We sell meters to switchboard builders and need a low-voltage current transformer to go with them, so that a 5 A ammeter or energy meter can read a 100 A phase cable.
We expect to sell about 100,000 a year.

1. It gives 5 A for 100 A at 50 Hz, class 0.5 to IEC 61869-2 at 2 VA.
2. An insulated cable up to 21 mm thick is threaded through a round window with the power off.
3. System voltage is 720 V AC, with a 3 kV test for one minute. The unit survives 6 kA in the cable for one second, and a fault must not drive more than five times rated current through the meter.
4. It takes two secondary wires of 1.5 to 6 mm², connected to IEC 60999. They come up the front from below and may be pulled with 80 N.
5. A 12 mm finger must reach no live metal (IP20). The connections stay visible in service and can be sealed with 1.2 mm wire, so that opening shows.
6. It works indoors at -25 to 60 °C.
7. It fits our existing rail adapter and push-in steel feet:
   - The body is 44 mm wide and 30 mm deep, within 0.5 mm.
   - Both flanks have grooves 1.7 mm wide and 0.5 mm deep, centred 2.7, 51.5 and 54.2 mm above the base.
   - Front and rear each have two slots, 11.3 x 1.4 mm at the mouth and 9 mm deep, open downward for the first 1.5 mm. They start 7.5 mm either side of centre and 2.7 mm above the base.
8. Overall it is at most 55 mm wide, 80 mm high and 45 mm deep. The adapter carries up to 250 g.
9. This is a cheap product in a market that buys on price, but the accuracy class is not negotiable.
10. We mould plastics and wind small coils. Assembly is by hand at benches, with no space for parts to stand and cure. Keep moving slides in the moulds to a minimum.

**Design reasoning**

**What 100 A, 2 VA and a 44 mm body demand**

1. The cable is a single primary turn, so the secondary has 100 / 5 = 20 turns.
2. At 5 A, 2 VA is a burden of 2 / 25 = 0.08 ohm. With about 0.017 ohm of warm winding, the core must supply 5 x 0.097 = 0.485 V.
3. The mechanical loads are the screw torque, 1.2 N m for an M4 terminal, and the 80 N wire pull. Both should end in one moulding.

**A closed ring around the cable**

4. The core is a closed ring. A split core would clip over a connected cable, but the cable is threaded with the power off anyway. Two joints of only 0.005 mm each would need 0.98 T x 0.01 mm / µ0 = 7.8 ampere-turns peak, or 5.5 rms out of 100. That is far too much for class 0.5.
5. The terminals sit above the ring. Beside it, two 10 mm terminals and a 41.6 mm coil make 61.6 mm, over the 55 mm limit.

**Fitting enough steel between window and flank**

6. The window tapers from 22.5 mm at the front to 21.6 mm at the rear, so the mould pin can pull out. The cable keeps 0.6 mm at the tight end.
7. The tube and its collar reach 26.2 mm across and the coil's eye is 26.6 mm. Epoxy (0.2 mm), wire with room for its bow (1.0 mm) and film (0.1 mm) add 1.3 mm to every face of the steel. The core is therefore 29.2 mm inside, 39 mm outside and 23.9 mm long.
8. Its section is 4.9 x 23.9 mm, about 111 mm² of steel at 95% fill. Flux is 0.485 / (4.44 x 50 x 20 x 111e-6) = 0.98 T. Steel that saturates near 1.9 T does so at about twice rated current, which helps to protect the meter. Halving the flux would take another 92 g of steel and put the unit over 250 g.
9. The core is wound from 0.23 mm grain-oriented strip, so the flux follows the grain all round. It is annealed after its edges are ground.
10. The winding is five 0.63 mm wires in hand: 1.56 mm², or 3.2 A/mm². One solid wire of that area is 1.41 mm thick. It would cost about 0.8 mm on every face of the core, cut the steel by over a third and raise the flux to about 1.5 T.
11. One of the five wires has 19 turns. That raises the output by about 1%, close to what I estimate the core's loss takes away.
12. The coil is 41.6 mm across, but the chamber narrows with draft to about 41.2 mm at its floor. The turns therefore lie in two banks, leaving a flat toward each flank, where the coil measures 40.8 mm.

**Keeping 720 V behind one piece of plastic**

13. The front shell is a deep cup that carries the whole window tube. Two equal halves with half a tube each would be simpler, but their joint would leave only the 1.7 mm wall between cable and coil. Here the tube ends in a spigot inside a collar of the rear shell, with an 8 mm lap.
14. The front shell's walls beside and above the coil and around the terminals run on almost to the rear face, so the seam at mid-depth does not open straight onto live parts there. The base keeps a plain butt joint, about 6 mm below the coil.
15. Both shells are flame-retardant polycarbonate, moulded along the window's axis with 0.55° draft. Notches run through the flanks, so tool steel reaches the backs of hooks and bridges without slides.
16. Four hooks close the case. Filling it with resin would also hold the coil, but needs curing space. Each arm is 1.5 mm thick and about 10 mm long and bends 0.65 mm: strain is 1.5 x 1.5 x 0.65 / 10² = 1.5%.
17. Each barb has 0.15 mm of play behind its bridge. A 1.5 mm foam ring takes it up and presses the coil forward, squeezed to 1.05 mm, or to 0.95 mm over the extra film at the flanks.

**Terminals that cannot turn**

18. Each terminal is a brass pillar, 8 x 10 mm, on a 10 mm wide foot. It slides into a T-slot of the front shell, which takes torque, screwdriver push and wire pull. A plug on the rear shell closes the slot behind it.
19. The wire runs along a trough, 7 mm wide at mid-depth, into a tunnel 4.2 x 4 mm with a flat floor. The screw has 3.8 mm of thread above the tunnel.
20. This stack sets the height: 1.2 mm of foot, 8 mm of screw, 4 mm of opening and 3.1 mm of head make 16.3 mm. The cover leaves 16.4 mm.

**A clear cover that shows tampering**

21. The cover is clear polycarbonate and snaps on from above, which saves screws and the time to drive them. Its tabs catch under four teeth on the case. The front teeth are square underneath and catch by 0.5 mm; the rear ones are ramped, so the cover can be pulled off once the front is free.
22. The sealing wire passes through the front tab and a 1.6 mm hole in a front lug. Two hoods cover the wires.

**Making it**

- Shells: injection moulded without slides.
- Cover: injection moulded, with two slides for the holes in its tabs.
- Core: strip wound, welded, edges ground, annealed, epoxy coated.
- Winding: hook wound and varnished, then wrapped in polyester film, with an extra strip at the rear of each flank.
- Terminals: cold headed, drilled, broached and tapped.
- Pad: die cut.
- Bought: M4 x 8 pan head screws to ISO 7045.

**Order of assembly**

1. Wind and wrap the coil. Sleeve the winding's ends, hook them through the terminals' eyes and solder them in a jig, away from the plastic.
2. Lay the front shell face down. Lower the coil over the tube and the terminals into their slots.
3. Add the pad and press on the rear shell until four hooks click.
4. Run in the screws; test insulation, polarity and ratio.
5. Snap on the cover.

**Check against the brief**

1. *Class 0.5 at 2 VA:* missed on phase with typical steel. I estimate a ratio error of -0.3% at 100 A, where 0.5% is allowed; 5, 20 and 120 A and a quarter of the burden are still to be calculated. Phase error is about 25 minutes at 100 A, but 60 at 20 A and 100 at 5 A, where 45 and 90 are allowed. Before release the steel must be graded at low flux, to magnetise with over a quarter less current than typical (45 / 60 = 0.75), and the class proved by a type test. If no strip does, part of the core must be nickel-iron, which costs more.
2. *21 mm cable:* met, with 0.6 mm to spare.
3. *Voltage and fault:* the 3 kV and 6 kA tests are to be done. Reckoned on sine waves, the meter limit is met with 2 VA connected, at about twice rated current, but missed if meter and wires take less than about 0.65 VA: the core saturates at 0.485 x 1.9 / 0.98 = 0.94 V, so holding 25 A takes 0.038 ohm in all, of which a winding at -25 °C gives only about 0.012. Such circuits need a series resistor of at least 0.03 ohm, an extra part that must also survive the fault. At 6 kA the saturated core passes short peaks with a higher rms value: work that out before release, at 2 VA too, and size the resistor to it.
4. *Connections:* to be tested. An 80 N pull bears on some 6 mm² of plastic, 13 MPa. Torque is the weak spot: I estimate up to 58 MPa in the trough's floor at 1.2 N m, just under yield. Heat lowers yield, so that floor, now about 1.1 mm, must be thickened.
5. *Finger, view and seal:* met. The hood openings are about 12 mm wide but only 6 mm deep, and the 1.2 mm sealing wire has a 1.6 mm hole. Without the seal, a nail under the front tab's lips frees the cover.
6. *-25 to 60 °C:* to be tested. Half a watt over about 90 cm², at 8 W/m²K, suggests a rise of 7 K. The cable's own heat must be added to that.
7. *Adapter and feet:* met. Draft takes the body from 44 to 43.7 mm at the faces and widens the grooves there from 1.7 to 1.9 mm, and the seam's play makes it 30.15 mm deep. The slots are 11.3 x 1.4 mm and 9 mm deep, as asked.
8. *Size and mass:* met, at 45.7 mm over the grips, 70 mm high and 39.6 mm deep from hood to rear lip, against 55, 80 and 45 mm. Specified mass is 190 g. Metal makes up about 125 g, so reaching 250 g would take over 100 cm³ of plastic; the body's whole outline is 84 cm³.
9. *Cost:* not costed. Steel, tools and bench time must be priced at 100,000 a year.
10. *Shop limits:* met at the assembly benches, with two slides in all and nothing to cure after the coil is made. The coil's varnish must cure before that, which stays open: you have to tell us whether the winding shop has room for it. If not, the wire must be a self-bonding one.

Other trade-offs:
- The winder must take the 19-turn wire off by hand, because the machine counts one number.
- At the flanks' rear ends the path through the lapped joint is only about 3 mm long, with film and enamel behind it. That is short for 720 V, so an extra 0.1 mm of polyester film covers the coil there, from mid-depth round the rear edge, and ends at least 5 mm from the joint. At a modest 50 kV/mm it holds 5 kV by itself. Over it the coil measures 41 mm, where the chamber is about 41.5 mm wide. Any pleats fall beyond the coil's flats, where there is more room.
- An open secondary under load gives dangerous peaks, so it must be shorted before a meter is disconnected. That takes shorting terminals in the switchboard and a warning label here.
- The model still lacks the low-flux grading of the steel, the series resistor, the thicker trough floor and the label.

design.py (build123d, millimetres) builds the pieces and their assembly, and ends with product, the parts list, where each made piece names the folder of its shop programs. Its other words: bodies: what moves as one, the first standing still; joins: how the copies of a body hold; joints: a tree, each at 0 in the pose drawn; after: joints that move first; holds_by: the pair that keeps a setting, or hand, or load; stops: copies that meet at the end of a range; order: each copy with the way it comes from, and how far; show: about six seconds of the product at work; comes_out: pulls right out; in_place: wound, tied or threaded where it sits; limbs: a latch, tab or flap that bends as part of its piece; yearly: how many are made in a year; spec: the ratings, loads, sizes and flows of such a product; harnesses: wires and cables with their ends, holds and runs, cut to length.

FILE: design.py
"""Low-voltage current transformer, 100/5 A, with a round cable window and a sealable cover."""
from math import radians, sqrt, tan

from build123d import *


SIDES = (-1, 1)
DRAFT = 0.55  # on every deep moulded wall
PLAY, GAP = 0.1, 0.15
SLOPE = tan(radians(DRAFT))

# Case. Each shell is drawn with its seam at y = 0 and its face toward -y.
WIDTH, DEPTH, CASE_TOP = 44, 30, 63.5
WALL, FACE = 1.25, 1.3  # side walls and face walls
CORNER_R, FLOOR_R = 0.5, 0.3  # inside corners
HALF_W, HALF_D = WIDTH / 2, DEPTH / 2
ROOM_D = HALF_D - FACE
BORE, AXIS_Z = 22.5, 28.4  # window for an insulated cable of 21
REAR_BORE = 21.6  # the draft of a pin as long as the case
FIELD_D, FIELD_X, FIELD_DEEP = 9.6, 16.6, 0.25
NOTCH_H, NOTCH_ZS = 5.5, (5.5, 44.5)
FRONT_NOTCH_X, REAR_NOTCH_X = 17.7, 19.9
FLANK_Z = 20.5
GROOVE_R, GROOVE_DEEP, GROOVE_ZS = 1, 0.5, (2.7, 51.5, 54.2)  # for an adapter to an IEC 60715 rail, which is an accessory
BEVEL_W, BEVEL_H = 0.3, 1.5
SLOT_X, SLOT_Z, RECESS_DEEP = (7.5, 18.8), (2.7, 4.1), 1.5  # for push-in screw feet, which are accessories
SLOT_DEEP = 9
TOWER_X, TOWER_Z, SHELF_Z, MOUTH_X = 7.2, 63, 55.6, 18.4
REBATE_X, REBATE_Z, POST_D = 20.7, 60.7, 3
RIM_Z = REBATE_Z + GAP

# Joint of the shells
BRIDGE_D, HOOK_L, HOOK_W = 3.8, 6.3, 5.2
BRIDGE_X, HOOK_T, HOOK_CATCH = 20, 1.5, 0.65
BARB_Y = BRIDGE_D + GAP  # room for the barb to spring out
HOOK_ZS = [(z + (NOTCH_H - HOOK_W) / 2, z + (NOTCH_H + HOOK_W) / 2) for z in NOTCH_ZS]
ARM_X, ARM_L, ARM_SLITS = REAR_NOTCH_X - HOOK_T, 6, (0.9, 1.5)  # slits under the lower arms and over the upper ones
SLEEVE_L = ROOM_D - PLAY / 2  # round coil and terminals the front shell's walls run on to the rear face
SLEEVE_X, TRAY_Z = 20.35, 51.15  # the terminals' trays, inside the rear shell
PLUG_WALL = 1.4  # the plugs that close the T-slots behind the terminals
RIB_X, RIB_H = (19.8, 20.8), 1.1  # laps the end of each flank
TUBE_D, SPIGOT_D, SOCKET_D, COLLAR_D = 25.8, 23.85, 24, 26.2  # the window tube is one piece and ends in a collar
TUBE_LAP, TUBE_LEAD = 8, 0.2

# Catch and seal of the cover
LUG_X, LUG_W, LUG_D, LUG_TOP = 4.8, 3.8, 3, 69.8
SEAL_D, SEAL_Z = 1.6, 65.5  # in the front lugs
TOOTH_W, TOOTH_H, TOOTH_LAND = 1.2, 1.4, 0.2
FRONT_TOOTH, REAR_TOOTH = (0.6, 0), (0.5, 0.45)  # how far it stands out and how far its underside rises: the front ones lock
LEAD_IN = 0.7  # on lugs, tabs, hoods and troughs

# Cover
HEIGHT, COVER_WALL = 70, 1.1
HOOD_R, HOOD_BORE, HOOD_Z = 7.3, 12, 50
HOOD_X, TAB_Y, ROOF_Z = HALF_W - HOOD_R, HALF_D + PLAY, HEIGHT - COVER_WALL
FRONT_TAB_X, REAR_TAB_X, TAB_Z = 6.8, 10.5, 62
TABS = {"front tab": (-1, FRONT_TAB_X), "rear tab": (1, REAR_TAB_X)}
SLIT = 0.7  # frees the tabs
LEDGE_X, LEDGE_OUT, LEDGE_TOP = 2.7, 0.9, 63.2
ARCH_W, ARCH_TOP = 1.8, 66.3
WINDOW_X, WINDOW_Y = (2.7, 8.7), 2.5
GRIP_Y, GRIP_OUT = (-4, 7), 0.8

# Terminals: IEC 60999 pillar type, for 1.5 to 6 mm2
TERMINAL_X, TERMINAL_W, TERMINAL_L = 14, 8, 10
TERMINAL_Z, TERMINAL_H = 52.5, 9
FOOT_W, FOOT_H, EDGE_R = 10, 1.2, 0.5
TUNNEL_W, TUNNEL_H, TUNNEL_R, TUNNEL_MOUTH = 4.2, 4, 0.5, 5.4  # its flat floor, level with the foot, is the screw's anvil
TUNNEL_Z = FOOT_H + TUNNEL_H / 2
TROUGH_D = 7  # for the wire's insulation or a ferrule's collar
STEM_D, STEM_L, EYE_D, EYE_Z = 4.5, 5.6, 2.3, -3.5  # the lead is hooked through this eye and soldered
THREAD, PITCH, SCREW_L, HEAD_D, HEAD_H = 4, 0.7, 8, 8, 3.1
SCREW_Z = TERMINAL_Z + FOOT_H + SCREW_L  # run home on the anvil

# Coil
PRIMARY_A, SECONDARY_A, HZ = 100, 5, 50
TURNS = PRIMARY_A // SECONDARY_A
WIRE, WIRE_TURNS = 0.63, [TURNS] * 4 + [TURNS - 1]  # five in hand; the short one makes up for the core's loss
CORE_ID, CORE_OD, CORE_L, CORE_R, STRIP = 29.2, 39, 23.9, 0.5, 0.23
COAT, LAYER, WRAP = 0.2, 1, 0.1  # epoxy, one layer of wire with 0.3 for its bow, two of film
END_GAP = 3  # between the first turn and the last
FLAT = 0.4  # toward each flank of the case: the turns part there, and the wrap spans their gap
FILM_X = 14  # from here out the wrap is doubled on the coil's rear half, near the joint at the flanks' ends
LEAD_X, LEAD_Y, LEAD_L, OPENING = 3, -10, 15, (14, 2.4)  # where the ends leave the wrap
PAD_ID, PAD_OD, PAD_T = 27, 39, 1.5  # squeezed to 1
BUILD = COAT + LAYER + WRAP
COIL_Y = -ROOM_D + BUILD + CORE_L / 2

SEAM, FACE_PLANE, COVER_PLANE = Plane.XZ, Plane.XZ.offset(HALF_D), Plane.XY.offset(CASE_TOP)


def pair(u, v, mode=Mode.ADD):
    """A rectangle from u[0] to u[1] and from v[0] to v[1], and its twin on the left."""
    with Locations([(side * sum(u) / 2, sum(v) / 2) for side in SIDES]):
        Rectangle(abs(u[1] - u[0]), abs(v[1] - v[0]), mode=mode)


def patches(*spans):
    """A sketch of such pairs."""
    with BuildSketch() as sketch:
        for u, v in spans:
            pair(u, v)
    return sketch.sketch


def discs(d, *centres):
    with BuildSketch() as sketch:
        with Locations(*centres):
            Circle(d / 2)
    return sketch.sketch


def arches(w, bottom, top):
    """Two round-topped shapes, one at each lug."""
    with BuildSketch() as sketch:
        pair((LUG_X - w / 2, LUG_X + w / 2), (bottom, top - w / 2))
        with Locations([(side * LUG_X, top - w / 2) for side in SIDES]):
            Circle(w / 2)
    return sketch.sketch


def drafted(section, plane, start, end):
    """The section extruded from start to end along the plane's normal: true to size at the plane, narrowing that way."""
    prisms = []
    for region in section.faces():
        with BuildPart() as prism:
            with BuildSketch(plane.offset(start)):
                add(region)
            extrude(amount=end - start)
            draft([f for f in prism.faces() if abs(f.normal_at().dot(plane.z_dir)) < 0.5], plane, DRAFT)
        prisms.append(prism.solid())
    return Part(prisms)


def from_seam(section, depth, past=0):
    """The section extruded toward the face, from the seam or from so far past it."""
    return drafted(section, SEAM, -past, depth)


def rearward(section, start, end):
    """The section extruded from y = start to y = end, narrowing toward +y."""
    return drafted(section.mirror(Plane.XZ), Plane((0, start, 0), x_dir=(1, 0, 0), z_dir=(0, 1, 0)), 0, end - start)


def upward(section, bottom, top):
    """The section extruded from z = bottom to z = top, narrowing toward the cover's roof."""
    return drafted(section, COVER_PLANE, bottom - CASE_TOP, top - CASE_TOP)


def downward(section, bottom, top):
    """A section that is alike at front and rear, extruded from z = top to z = bottom and narrowing that way."""
    return upward(section, 2 * CASE_TOP - top, 2 * CASE_TOP - bottom).mirror(COVER_PLANE)


def lead_in(y, z, deep, high, half_w=WIDTH):
    """A wedge along x that chamfers the edge at y, z."""
    with BuildPart() as part:
        with BuildSketch(Plane.YZ):
            Polygon((y, z), (y + deep, z), (y, z + high), align=None)
        extrude(amount=half_w, both=True)
    return part.part


def case_section(notch_x):
    """The case seen along the window: notched flanks that curve in toward the foot."""
    low, high = NOTCH_ZS
    with BuildSketch() as sketch:
        pair((0, HALF_W), (low + NOTCH_H, FLANK_Z))
        with Locations((0, FLANK_Z)):
            Circle(HALF_W, mode=Mode.INTERSECT)
        pair((0, notch_x), (0, CASE_TOP))
        for z in (0, low), (FLANK_Z, high), (high + NOTCH_H, CASE_TOP):
            pair((0, HALF_W), z)
    return sketch.sketch


def room():
    """The room for the coil, under the shelf and the terminals' trays."""
    with BuildSketch() as sketch:
        add(case_section(FRONT_NOTCH_X))
        pair((0, HALF_W), (SHELF_Z, CASE_TOP), Mode.SUBTRACT)
        offset(amount=-WALL, kind=Kind.INTERSECTION)  # all of the inside
        pair((SLOT_X[0] - WALL, HALF_W), (0, NOTCH_ZS[0]), Mode.SUBTRACT)
        pair((at_terminals(FOOT_W)[0] - PLAY - WALL, HALF_W), (TRAY_Z, SHELF_Z), Mode.SUBTRACT)
        offset(amount=-CORNER_R, kind=Kind.INTERSECTION)
        offset(amount=CORNER_R)
    with BuildPart() as part:
        add(from_seam(sketch.sketch, ROOM_D, SLEEVE_L))
        fillet(part.faces().sort_by(Axis.Y)[0].edges(), FLOOR_R)
    return part.part


def trays(play=0):
    """The shelf with both trays and their side walls."""
    return patches(((0, SLEEVE_X + play), (TRAY_Z - play, SHELF_Z + play)), ((MOUTH_X, SLEEVE_X + play), (SHELF_Z, CASE_TOP)))


def at_terminals(width):
    return TERMINAL_X - width / 2, TERMINAL_X + width / 2


def outside(notch_x):
    with BuildSketch() as outline:
        add(case_section(notch_x))
        for side in SIDES:
            Polygon((side * HALF_W, 0), (side * HALF_W, BEVEL_H), (side * (HALF_W - BEVEL_W), 0), align=None, mode=Mode.SUBTRACT)
        with Locations([(side * (HALF_W + GROOVE_R - GROOVE_DEEP), z) for side in SIDES for z in GROOVE_ZS]):
            Circle(GROOVE_R, mode=Mode.SUBTRACT)
    return from_seam(outline.sketch, HALF_D)


def pockets(rebate_d, floor_z, past=0):
    """What is hollowed from the seam in both shells, beside the room."""
    return [from_seam(patches(((TOWER_X, SLEEVE_X - WALL), (floor_z, CASE_TOP))), ROOM_D, past),  # terminal bays
            from_seam(patches(((0, TOWER_X - WALL), (floor_z, TOWER_Z - WALL))), ROOM_D),  # cored tower
            from_seam(patches(((0, TOWER_X + 1), (TOWER_Z, HEIGHT + 1))), HALF_D - LUG_D),  # tower behind the lugs
            from_seam(patches(((REBATE_X, HALF_W), (REBATE_Z, CASE_TOP))), rebate_d),  # rebates for the cover
            from_seam(patches(((SLOT_X[0], HALF_W - 1.5 * WALL), (WALL, NOTCH_ZS[0] - 1.5 * WALL))), HALF_D - SLOT_DEEP - WALL)]  # cored foot


def front_pockets():
    """Each terminal slides into a T-slot of this shell alone, which takes its torque."""
    floor = TERMINAL_Z - PLAY
    slots = patches((at_terminals(TERMINAL_W + 2 * PLAY), (floor, SHELF_Z + 1)), (at_terminals(FOOT_W + 2 * PLAY), (floor, TERMINAL_Z + FOOT_H + PLAY)),
                    (at_terminals(2 * (FRONT_NOTCH_X - WALL - TERMINAL_X)), (TRAY_Z - 1, floor)))
    return [room(), *pockets(HALF_D - POST_D, SHELF_Z, SLEEVE_L),
            from_seam(slots, TERMINAL_L / 2 + PLAY, SLEEVE_L),
            from_seam(patches(((TOWER_X, MOUTH_X), (SHELF_Z, CASE_TOP))), HALF_D),  # mouths
            from_seam(discs(TROUGH_D, *[(side * TERMINAL_X, TERMINAL_Z + TUNNEL_Z) for side in SIDES]), HALF_D)]  # troughs


def rear_pockets():
    """Room for the front shell's walls, between the notches right out through the flanks."""
    (foot, low), (high, top) = HOOK_ZS
    hollow = patches(((0, WIDTH), (low, high)), ((0, ARM_X), (NOTCH_ZS[0], SHELF_Z)), ((0, SLOT_X[0] - WALL), (WALL, low)),
                     ((MOUTH_X, WIDTH), (REBATE_Z, CASE_TOP))) + trays(PLAY)
    slits = patches(*[((FRONT_NOTCH_X, SLEEVE_X + PLAY), z) for z in ((foot - ARM_SLITS[0], foot), (top, top + ARM_SLITS[1]))])
    return [from_seam(hollow, ROOM_D), from_seam(slits, ARM_L), *pockets(HALF_D, SHELF_Z - WALL)]


def bore():
    with BuildPart(Location((0, 0, AXIS_Z), (-90, 0, 0))) as part:
        Cone(BORE / 2, REAR_BORE / 2, DEPTH)
    return part.part


def socket():
    return Pos(Y=TUBE_LAP - HALF_D) * from_seam(discs(SOCKET_D, (0, AXIS_Z)), TUBE_LAP)


def shell(body, hollows, tooth):
    """What both shells have: round fields, slots for the feet, and two lugs with a tooth each."""
    out, rise = tooth
    with BuildPart() as part:
        add(body)
        add(hollows, mode=Mode.SUBTRACT)
        with BuildSketch(FACE_PLANE):
            with Locations([(side * FIELD_X, AXIS_Z) for side in SIDES]):
                Circle(FIELD_D / 2)
        extrude(amount=-FIELD_DEEP, taper=45, mode=Mode.SUBTRACT)
        add(rearward(patches((SLOT_X, SLOT_Z)), -HALF_D, SLOT_DEEP - HALF_D), mode=Mode.SUBTRACT)
        add(rearward(patches((SLOT_X, (-1, SLOT_Z[1]))), -HALF_D, RECESS_DEEP - HALF_D), mode=Mode.SUBTRACT)
        with BuildSketch(FACE_PLANE):
            add(arches(LUG_W, TOWER_Z, LUG_TOP))
        extrude(amount=-LUG_D)
        add(lead_in(-HALF_D, HEIGHT, LEAD_IN + GAP, -3 * LEAD_IN), mode=Mode.SUBTRACT)
        with BuildSketch([Plane.YZ.offset(side * LUG_X) for side in SIDES]):
            with Locations((-HALF_D, LEDGE_TOP + PLAY)):
                Polygon((0, 0), (0, TOOTH_H), (-out, rise + TOOTH_LAND), (-out, rise), align=None)
        extrude(amount=TOOTH_W / 2, both=True)
    return part.part


def tube():
    shoulder = HALF_D - TUBE_LAP - GAP
    with BuildPart() as part:
        add(rearward(discs(TUBE_D, (0, AXIS_Z)), -ROOM_D, shoulder))
        add(rearward(discs(SPIGOT_D, (0, AXIS_Z)), shoulder, HALF_D))
        chamfer(part.faces().sort_by(Axis.Y)[-1].edges(), TUBE_LEAD)
    return part.part


def make_front_shell():
    low, high = NOTCH_ZS
    bridges = patches(((BRIDGE_X, HALF_W), (low - 1, FLANK_Z + 1)), ((FRONT_NOTCH_X, HALF_W), (low + NOTCH_H, FLANK_Z + 1)),
                      ((BRIDGE_X, HALF_W), (high - 1, high + NOTCH_H + 0.5)))
    with BuildSketch() as sleeve:
        add(case_section(FRONT_NOTCH_X))
        pair((0, HALF_W), (low + NOTCH_H, high), Mode.INTERSECT)
        pair((FRONT_NOTCH_X - WALL, FRONT_NOTCH_X), (low + PLAY, SHELF_Z))
        add(trays())
        pair((MOUTH_X, REBATE_X), (RIM_Z, CASE_TOP))
    with BuildPart() as body:
        add(outside(FRONT_NOTCH_X))
        add(from_seam(bridges, BRIDGE_D))
        add(rearward(sleeve.sketch, 0, SLEEVE_L))
    with BuildPart() as part:
        add(shell(body.part, front_pockets(), FRONT_TOOTH))
        add(tube())
        add(bore(), mode=Mode.SUBTRACT)
        with Locations(FACE_PLANE):
            with Locations([(side * LUG_X, SEAL_Z) for side in SIDES]):
                Hole(SEAL_D / 2, LUG_D)
            with Locations([(side * TERMINAL_X, TERMINAL_Z + TUNNEL_Z) for side in SIDES]):
                Cone(TROUGH_D / 2 - LEAD_IN / 2, TROUGH_D / 2 + LEAD_IN / 2, LEAD_IN, align=(Align.CENTER, Align.CENTER, Align.MAX), mode=Mode.SUBTRACT)
    return part.part


def hooks():
    """Four arms that reach past the seam. Each barb springs out behind its bridge, and the pad takes up the play."""
    barb = BRIDGE_X + HOOK_CATCH
    with BuildPart() as part:
        with BuildSketch():
            Polygon((ARM_X, 0), (REAR_NOTCH_X, 0), (REAR_NOTCH_X + BARB_Y * SLOPE, BARB_Y), (barb - 2 * PLAY, BARB_Y), (barb, BARB_Y + PLAY / 2),
                    (barb, BARB_Y + 2 * GAP), (ARM_X + WALL, HOOK_L), (ARM_X + 2 * GAP, HOOK_L), (ARM_X + BRIDGE_D * SLOPE, BRIDGE_D), align=None)
            mirror(about=Plane.YZ)
        extrude(amount=CASE_TOP)
        add(rearward(patches(*[((0, WIDTH), z) for z in HOOK_ZS]), 0, HOOK_L), mode=Mode.INTERSECT)
    return part.part


def make_rear_shell():
    with BuildSketch() as plugs:
        pair(at_terminals(TERMINAL_W), (TERMINAL_Z, SHELF_Z))
        pair(at_terminals(TERMINAL_W - 2 * PLUG_WALL), (TERMINAL_Z + PLUG_WALL, SHELF_Z), Mode.SUBTRACT)
    with BuildPart() as part:
        add(shell(outside(REAR_NOTCH_X), rear_pockets(), REAR_TOOTH))
        add(hooks())
        add(rearward(plugs.sketch, -ROOM_D, -TERMINAL_L / 2 - 2 * PLAY))
        add(rearward(patches((RIB_X, (FLANK_Z, NOTCH_ZS[1] - 2 * WALL))), -ROOM_D, RIB_H - ROOM_D))
        add(rearward(discs(COLLAR_D, (0, AXIS_Z)), -ROOM_D, TUBE_LAP - HALF_D))
        add(socket(), mode=Mode.SUBTRACT)
    return part.part


def cover_outside():
    with BuildSketch() as plan:
        pair((0, HALF_W), (-TAB_Y, HALF_D))
        with Locations([(side * HOOD_X, -TAB_Y) for side in SIDES]):
            Circle(HOOD_R)
        pair((0, HOOD_X), (-TAB_Y - COVER_WALL, 0))
        pair((0, REAR_TAB_X), (0, TAB_Y + COVER_WALL))
        pair((0, HALF_W + GRIP_OUT), GRIP_Y)
    return upward(plan.sketch, HOOD_Z, HEIGHT)


def ledges(bottom):
    """The lips at the foot of both tabs."""
    reach = [(side * (TAB_Y + COVER_WALL / 2), side * (TAB_Y + COVER_WALL + LEDGE_OUT)) for side in SIDES]
    return upward(patches(*[((LEDGE_X, FRONT_TAB_X - PLAY), y) for y in reach]), bottom, LEDGE_TOP)


def arched_holes(side, length):
    """The sealing holes of the front (-1) or the rear (1) tab."""
    with BuildPart() as part:
        with BuildSketch(Plane.XZ.offset(-side * HALF_D)):
            add(arches(ARCH_W, LEDGE_TOP, ARCH_TOP))
        extrude(amount=-side * length)
    return part.part


def wells():
    return downward(patches(*[(WINDOW_X, (side * WINDOW_Y, side * TAB_Y)) for side in SIDES]), CASE_TOP, HEIGHT)


def make_cover():
    inner_x, well_y, cross_y = HALF_W - COVER_WALL, TAB_Y - COVER_WALL, WINDOW_Y - COVER_WALL
    well_x = (WINDOW_X[0] - COVER_WALL, WINDOW_X[1] + COVER_WALL)
    with BuildSketch() as inside:
        pair((0, inner_x), (-TAB_Y, HALF_D - COVER_WALL))
        with Locations([(side * (inner_x - HOOD_BORE / 2), -TAB_Y) for side in SIDES]):
            Circle(HOOD_BORE / 2)
        pair((0, REAR_TAB_X + SLIT), (0, TAB_Y))
        pair((FRONT_TAB_X, FRONT_TAB_X + SLIT), (-DEPTH, 0))
        pair(well_x, (-well_y, well_y), Mode.SUBTRACT)  # walls of the wells
        pair((WINDOW_X[0], inner_x), (-cross_y, cross_y))
    reliefs = [(patches(((0, WIDTH), (-TAB_Y, DEPTH))), RIM_Z),  # side walls
               (patches(((0, FRONT_TAB_X + SLIT), (-DEPTH, 0)), ((0, REAR_TAB_X + SLIT), (0, DEPTH))), TAB_Z),  # tabs
               (patches(((0, WIDTH), (-TAB_Y, POST_D + GAP - HALF_D)), ((0, inner_x), (-TAB_Y, TAB_Y))), CASE_TOP - PLAY),  # seat
               (patches(*[(WINDOW_X, (side * WINDOW_Y, side * TAB_Y)) for side in SIDES]), CASE_TOP)]  # under the wells
    aprons = patches(*[((TOWER_X + 2 * GAP, well_x[1]), (side * cross_y, side * (ROOM_D - 2 * GAP))) for side in SIDES])
    with BuildPart() as part:
        add(cover_outside())
        add(upward(inside.sketch, HOOD_Z, ROOF_Z), mode=Mode.SUBTRACT)
        for section, top in reliefs:
            add(upward(section, HOOD_Z, top), mode=Mode.SUBTRACT)
        add(wells(), mode=Mode.SUBTRACT)
        add(downward(aprons, TAB_Z, CASE_TOP))  # shut the wells beside the tower
        add(ledges(TAB_Z))
        add([arched_holes(side, 3) for side in SIDES], mode=Mode.SUBTRACT)
        add([lead_in(side * HALF_D, TAB_Z, side * LEAD_IN, LEAD_IN, x + SLIT / 2) for side, x in TABS.values()], mode=Mode.SUBTRACT)
        add(lead_in(-HALF_D, HOOD_Z, -LEAD_IN, 2 * LEAD_IN), mode=Mode.SUBTRACT)
    return part.part


def make_terminal():
    """An oblong pillar on a wider foot: a flat-floored tunnel for the wire, an M4 thread above it and a stem with an eye below."""
    with BuildPart() as part:
        for width, height in (TERMINAL_W, TERMINAL_H), (FOOT_W, FOOT_H):
            with BuildSketch():
                RectangleRounded(width, TERMINAL_L, EDGE_R)
            extrude(amount=height)
        with BuildSketch():
            Circle(STEM_D / 2)
        extrude(amount=-STEM_L)
        with BuildSketch(Plane.XZ):
            with Locations((0, TUNNEL_Z)):
                RectangleRounded(TUNNEL_W, TUNNEL_H, TUNNEL_R)
            with Locations((0, EYE_Z)):
                Circle(EYE_D / 2)
        extrude(amount=TERMINAL_L, both=True, mode=Mode.SUBTRACT)
        with Locations([Location((0, side * TERMINAL_L / 2, TUNNEL_Z), (-side * 90, 0, 0)) for side in SIDES]):
            CounterSinkHole(TUNNEL_H / 2 - PLAY, TUNNEL_MOUTH / 2, 1, 90)
        with Locations((0, 0, TERMINAL_H)):
            Hole(THREAD / 2, TERMINAL_H - TUNNEL_Z)
    return part.part


def make_screw():
    """ISO 7045 pan head, cross recessed."""
    with BuildPart() as part:
        with BuildSketch(Plane.XZ):
            with BuildLine():
                Polyline((2.45, HEAD_H), (0, HEAD_H), (0, -SCREW_L), (1.55, -SCREW_L), (THREAD / 2, 0.5 - SCREW_L),
                         (THREAD / 2, 0), (HEAD_D / 2, 0), (HEAD_D / 2, 1.3))
                RadiusArc((HEAD_D / 2, 1.3), (2.45, HEAD_H), -2.5)
            make_face()
        revolve(axis=Axis.Z)
        with BuildSketch(Plane.XZ, Plane.YZ):
            Polygon((-0.8, 0.9), (0.8, 0.9), (2.2, HEAD_H), (-2.2, HEAD_H), align=None)
        extrude(amount=0.45, both=True, mode=Mode.SUBTRACT)
    return part.part


def make_core():
    with BuildPart() as part:
        Cylinder(CORE_OD / 2, CORE_L)
        Hole(CORE_ID / 2)
        fillet(part.edges().filter_by(GeomType.CIRCLE), CORE_R)
    return part.part


def grown(build, flat=FLAT):
    """The coil up to so far above the steel."""
    with BuildPart() as part:
        with BuildSketch():
            Circle(CORE_OD / 2 + build)
            Circle(CORE_ID / 2 - build, mode=Mode.SUBTRACT)
            if flat:
                Rectangle(CORE_OD + 2 * (build - flat), 2 * CORE_OD, mode=Mode.INTERSECT)
        extrude(amount=CORE_L / 2 + build, both=True)
        fillet(part.faces().filter_by(Axis.Z).edges(), CORE_R + build)
    return part.part


def make_winding():
    """The room for the turns, which lie in two banks between the flats, with an opening on top between start and finish."""
    with BuildPart() as part:
        add(grown(COAT + LAYER))
        add(grown(COAT, flat=0), mode=Mode.SUBTRACT)
        with Locations((0, CORE_OD / 2, COIL_Y - LEAD_Y)):
            Box(END_GAP, 2 * BUILD, OPENING[1], mode=Mode.SUBTRACT)
    return part.part


def make_outer_wrap():
    """Film all over the coil, and a strip more at the rear of each flank."""
    with BuildPart() as part:
        add(grown(BUILD + WRAP))
        Box(2 * FILM_X, 2 * CORE_OD, 2 * CORE_L, mode=Mode.SUBTRACT)
        with Locations((0, 0, CORE_L)):
            Box(2 * CORE_OD, 2 * CORE_OD, 2 * CORE_L, mode=Mode.SUBTRACT)  # the front half
        add(grown(BUILD))
        add(grown(COAT + LAYER), mode=Mode.SUBTRACT)
        with BuildSketch(Plane.XZ.offset(-CORE_OD / 2)):
            with Locations((0, COIL_Y - LEAD_Y)):
                SlotOverall(*OPENING)
        extrude(amount=2 * BUILD, both=True, mode=Mode.SUBTRACT)
    return part.part


def make_pad():
    with BuildPart() as part:
        with BuildSketch():
            Circle(PAD_OD / 2)
            Circle(PAD_ID / 2, mode=Mode.SUBTRACT)
        extrude(amount=PAD_T)
    return part.part


if __name__ == "__main__":
    terminal, screw = make_terminal(), make_screw()
    coil = Location((0, COIL_Y, AXIS_Z), (90, 0, 0))
    assembly = Compound(children=[
        Location((0, 0, 0)) * make_front_shell(),  # Front shell-1
        Location((0, 0, 0), (0, 0, 180)) * make_rear_shell(),  # Rear shell-1
        coil * make_core(),  # Core-1
        coil * make_winding(),  # Winding-1
        coil * make_outer_wrap(),  # Outer wrap-1
        Location((0, ROOM_D, AXIS_Z), (90, 0, 0)) * make_pad(),  # Pad-1
        *[Location((side * TERMINAL_X, 0, TERMINAL_Z)) * terminal for side in SIDES],  # Terminal
        *[Location((side * TERMINAL_X, 0, SCREW_Z)) * screw for side in SIDES],  # Terminal screw
        Location((0, 0, 0)) * make_cover(),  # Cover-1
    ])

LIFT, TAB_OPEN = 22, 7
SCREW_OPEN, SCREW_OUT = (round(360 * way / PITCH) for way in (TUNNEL_H, SCREW_L))  # degrees: clear of the tunnel, out
POLES = {"S1": (-1, 1), "S2": (1, 2)}
LEAD_Z = AXIS_Z + sqrt((CORE_OD / 2 + COAT + LAYER) ** 2 - LEAD_X ** 2)

product = {
    "name": "Low-voltage current transformer 100/5 A",
    "yearly": 100000,
    "pieces": {
        "Front shell": {"folder": "front_shell", "material": "PC V0", "finish": "#d9dcdf plastic"},
        "Rear shell": {"folder": "rear_shell", "material": "PC V0", "finish": "#d9dcdf plastic"},
        "Core": {"folder": "core", "material": "grain-oriented electrical steel", "finish": "steel"},  # a high-permeability metering grade
        "Winding": {"folder": "winding", "material": "copper winding", "finish": "copper"},
        "Outer wrap": {"folder": "outer_wrap", "material": "insulation winding", "finish": "yellow plastic"},  # polyester film
        "Pad": {"folder": "pad", "material": "foam", "finish": "dark grey foam"},  # soft silicone foam, for 130 C
        "Terminal": {"folder": "terminal", "material": "brass C260", "finish": "brass"},
        "Terminal screw": {"bought": "ISO7045 M4x8", "finish": "zinc steel"},
        "Cover": {"folder": "cover", "material": "PC V0", "finish": "clear"},
    },
    "bodies": {"case": ["Front shell-1"], "cover": ["Cover-1"], **{f"{pole} screw": [f"Terminal screw-{n}"] for pole, (_, n) in POLES.items()}},
    "joins": [["Rear shell-1", "Front shell-1", "snap"], ["Outer wrap-1", "Winding-1", "linked"],
              ["Winding-1", "Core-1", "glue"]],  # wound tight on the core's epoxy coat and varnished
    "limbs": [{"name": name, "of": "Cover-1", "at": [0, side * (TAB_Y + COVER_WALL / 2), ROOF_Z], "axis": [side, 0, 0], "range": [0, TAB_OPEN],
               "box": [[-x - SLIT / 2, side * (HALF_D + 1) - 1.5, TAB_Z - 1], [x + SLIT / 2, side * (HALF_D + 1) + 1.5, ROOF_Z - PLAY]]}
              for name, (side, x) in TABS.items()],
    "joints": [{"name": "lift", "type": "slide", "on": "case", "moves": "cover", "at": [0, 0, HEIGHT], "axis": [0, 0, 1], "range": [0, LIFT],
                "comes_out": True, "after": dict.fromkeys(TABS, TAB_OPEN), "holds_by": "hand"},  # only when off; when on, square teeth lock it until the front tab is lifted by its lips
               *[{"name": pole, "type": "screw", "on": "case", "moves": f"{pole} screw", "at": [side * TERMINAL_X, 0, SCREW_Z], "axis": [0, 0, 1],
                  "pitch": PITCH, "range": [0, SCREW_OUT], "comes_out": True,
                  "after": {**dict.fromkeys(TABS, TAB_OPEN), "lift": LIFT}}
                 for pole, (side, _) in POLES.items()]],
    "stops": [{"joint": "lift", "at": 0, "between": ["Cover-1", "Rear shell-1"]},
              *[{"joint": pole, "at": 0, "between": [f"Terminal screw-{n}", f"Terminal-{n}"]} for pole, (_, n) in POLES.items()]],
    "order": [
        {"group": "coil", "steps": [{"put": ["Core-1"]}, {"put": ["Winding-1"], "in_place": "wound"}, {"put": ["Outer wrap-1"], "in_place": "wound"},
                                    {"put": ["Terminal-1", "Terminal-2"], "from": [0, 0, 1], "travel": 10}]},  # held in a jig and soldered away from the plastic; then they hang on their leads
        {"put": ["Front shell-1"]},
        {"put": ["@coil"], "from": [0, 1, 0], "travel": 35},
        {"put": ["Pad-1"], "from": [0, 1, 0], "travel": 10},
        {"put": ["Rear shell-1"], "from": [0, 1, 0], "travel": 30},
        {"put": ["Terminal screw-1", "Terminal screw-2"], "from": [0, 0, 1], "travel": 15},
        {"put": ["Cover-1"], "from": [0, 0, 1], "travel": LIFT},
    ],
    "harnesses": [{"name": f"Lead {pole}", "after": f"Terminal-{n}",
                   "ends": {"coil": {"on": "Winding-1", "by": "lead", "at": [side * LEAD_X, LEAD_Y, LEAD_Z], "out": [side, 0, 0.15]},
                            "eye": {"on": f"Terminal-{n}", "by": "solder", "at": [side * TERMINAL_X, -STEM_D / 2, TERMINAL_Z + EYE_Z], "out": [0, -1, 0]}},
                   "runs": [{"via": ["coil", LEAD_L, "eye"], "cover": "white sleeve"}],
                   "wires": [[pole, "coil.1", "eye.1", "1.5 mm2 enamelled brown", SECONDARY_A]]}  # the winding's own five wires, twisted, in glass sleeving, hooked through the eye
                  for pole, (side, n) in POLES.items()],
    "show": [{"move": dict.fromkeys(TABS, TAB_OPEN), "seconds": 0.4}, {"move": {"lift": LIFT}, "seconds": 1}, {"move": dict.fromkeys(TABS, 0), "seconds": 0.2},
             {"move": dict.fromkeys(POLES, SCREW_OPEN), "seconds": 1.4}, {"move": dict.fromkeys(POLES, 0), "seconds": 1.4},
             {"move": dict.fromkeys(TABS, TAB_OPEN), "seconds": 0.2}, {"move": {"lift": 0}, "seconds": 1}, {"move": dict.fromkeys(TABS, 0), "seconds": 0.4}],
    "spec": {"mates": [["Front shell-1", "round window for a 21 mm cable"], ["Front shell-1", "foot grooves for a rail adapter"],
                       ["Rear shell-1", "foot slots for screw feet"], *[[f"Terminal-{n}", "tunnel for 1.5 to 6 mm2 wire"] for _, n in POLES.values()]],
             "volts": 720, "amps": PRIMARY_A, "hz": HZ, "ka": 6, "bil_kv": 3, "burden_va": 2, "accuracy_class": 0.5, "watts_lost": 0.5, "cooling": "AN", "ip": 20,
             "size": [WIDTH + 2 * GRIP_OUT, None, HEIGHT], "grams": 190,
             "loads": [*[{"joint": pole, "newton_metres": 1.2} for pole in POLES], {"on": "Terminal-1", "newtons": 80, "way": [0, -1, 0]}]},
}
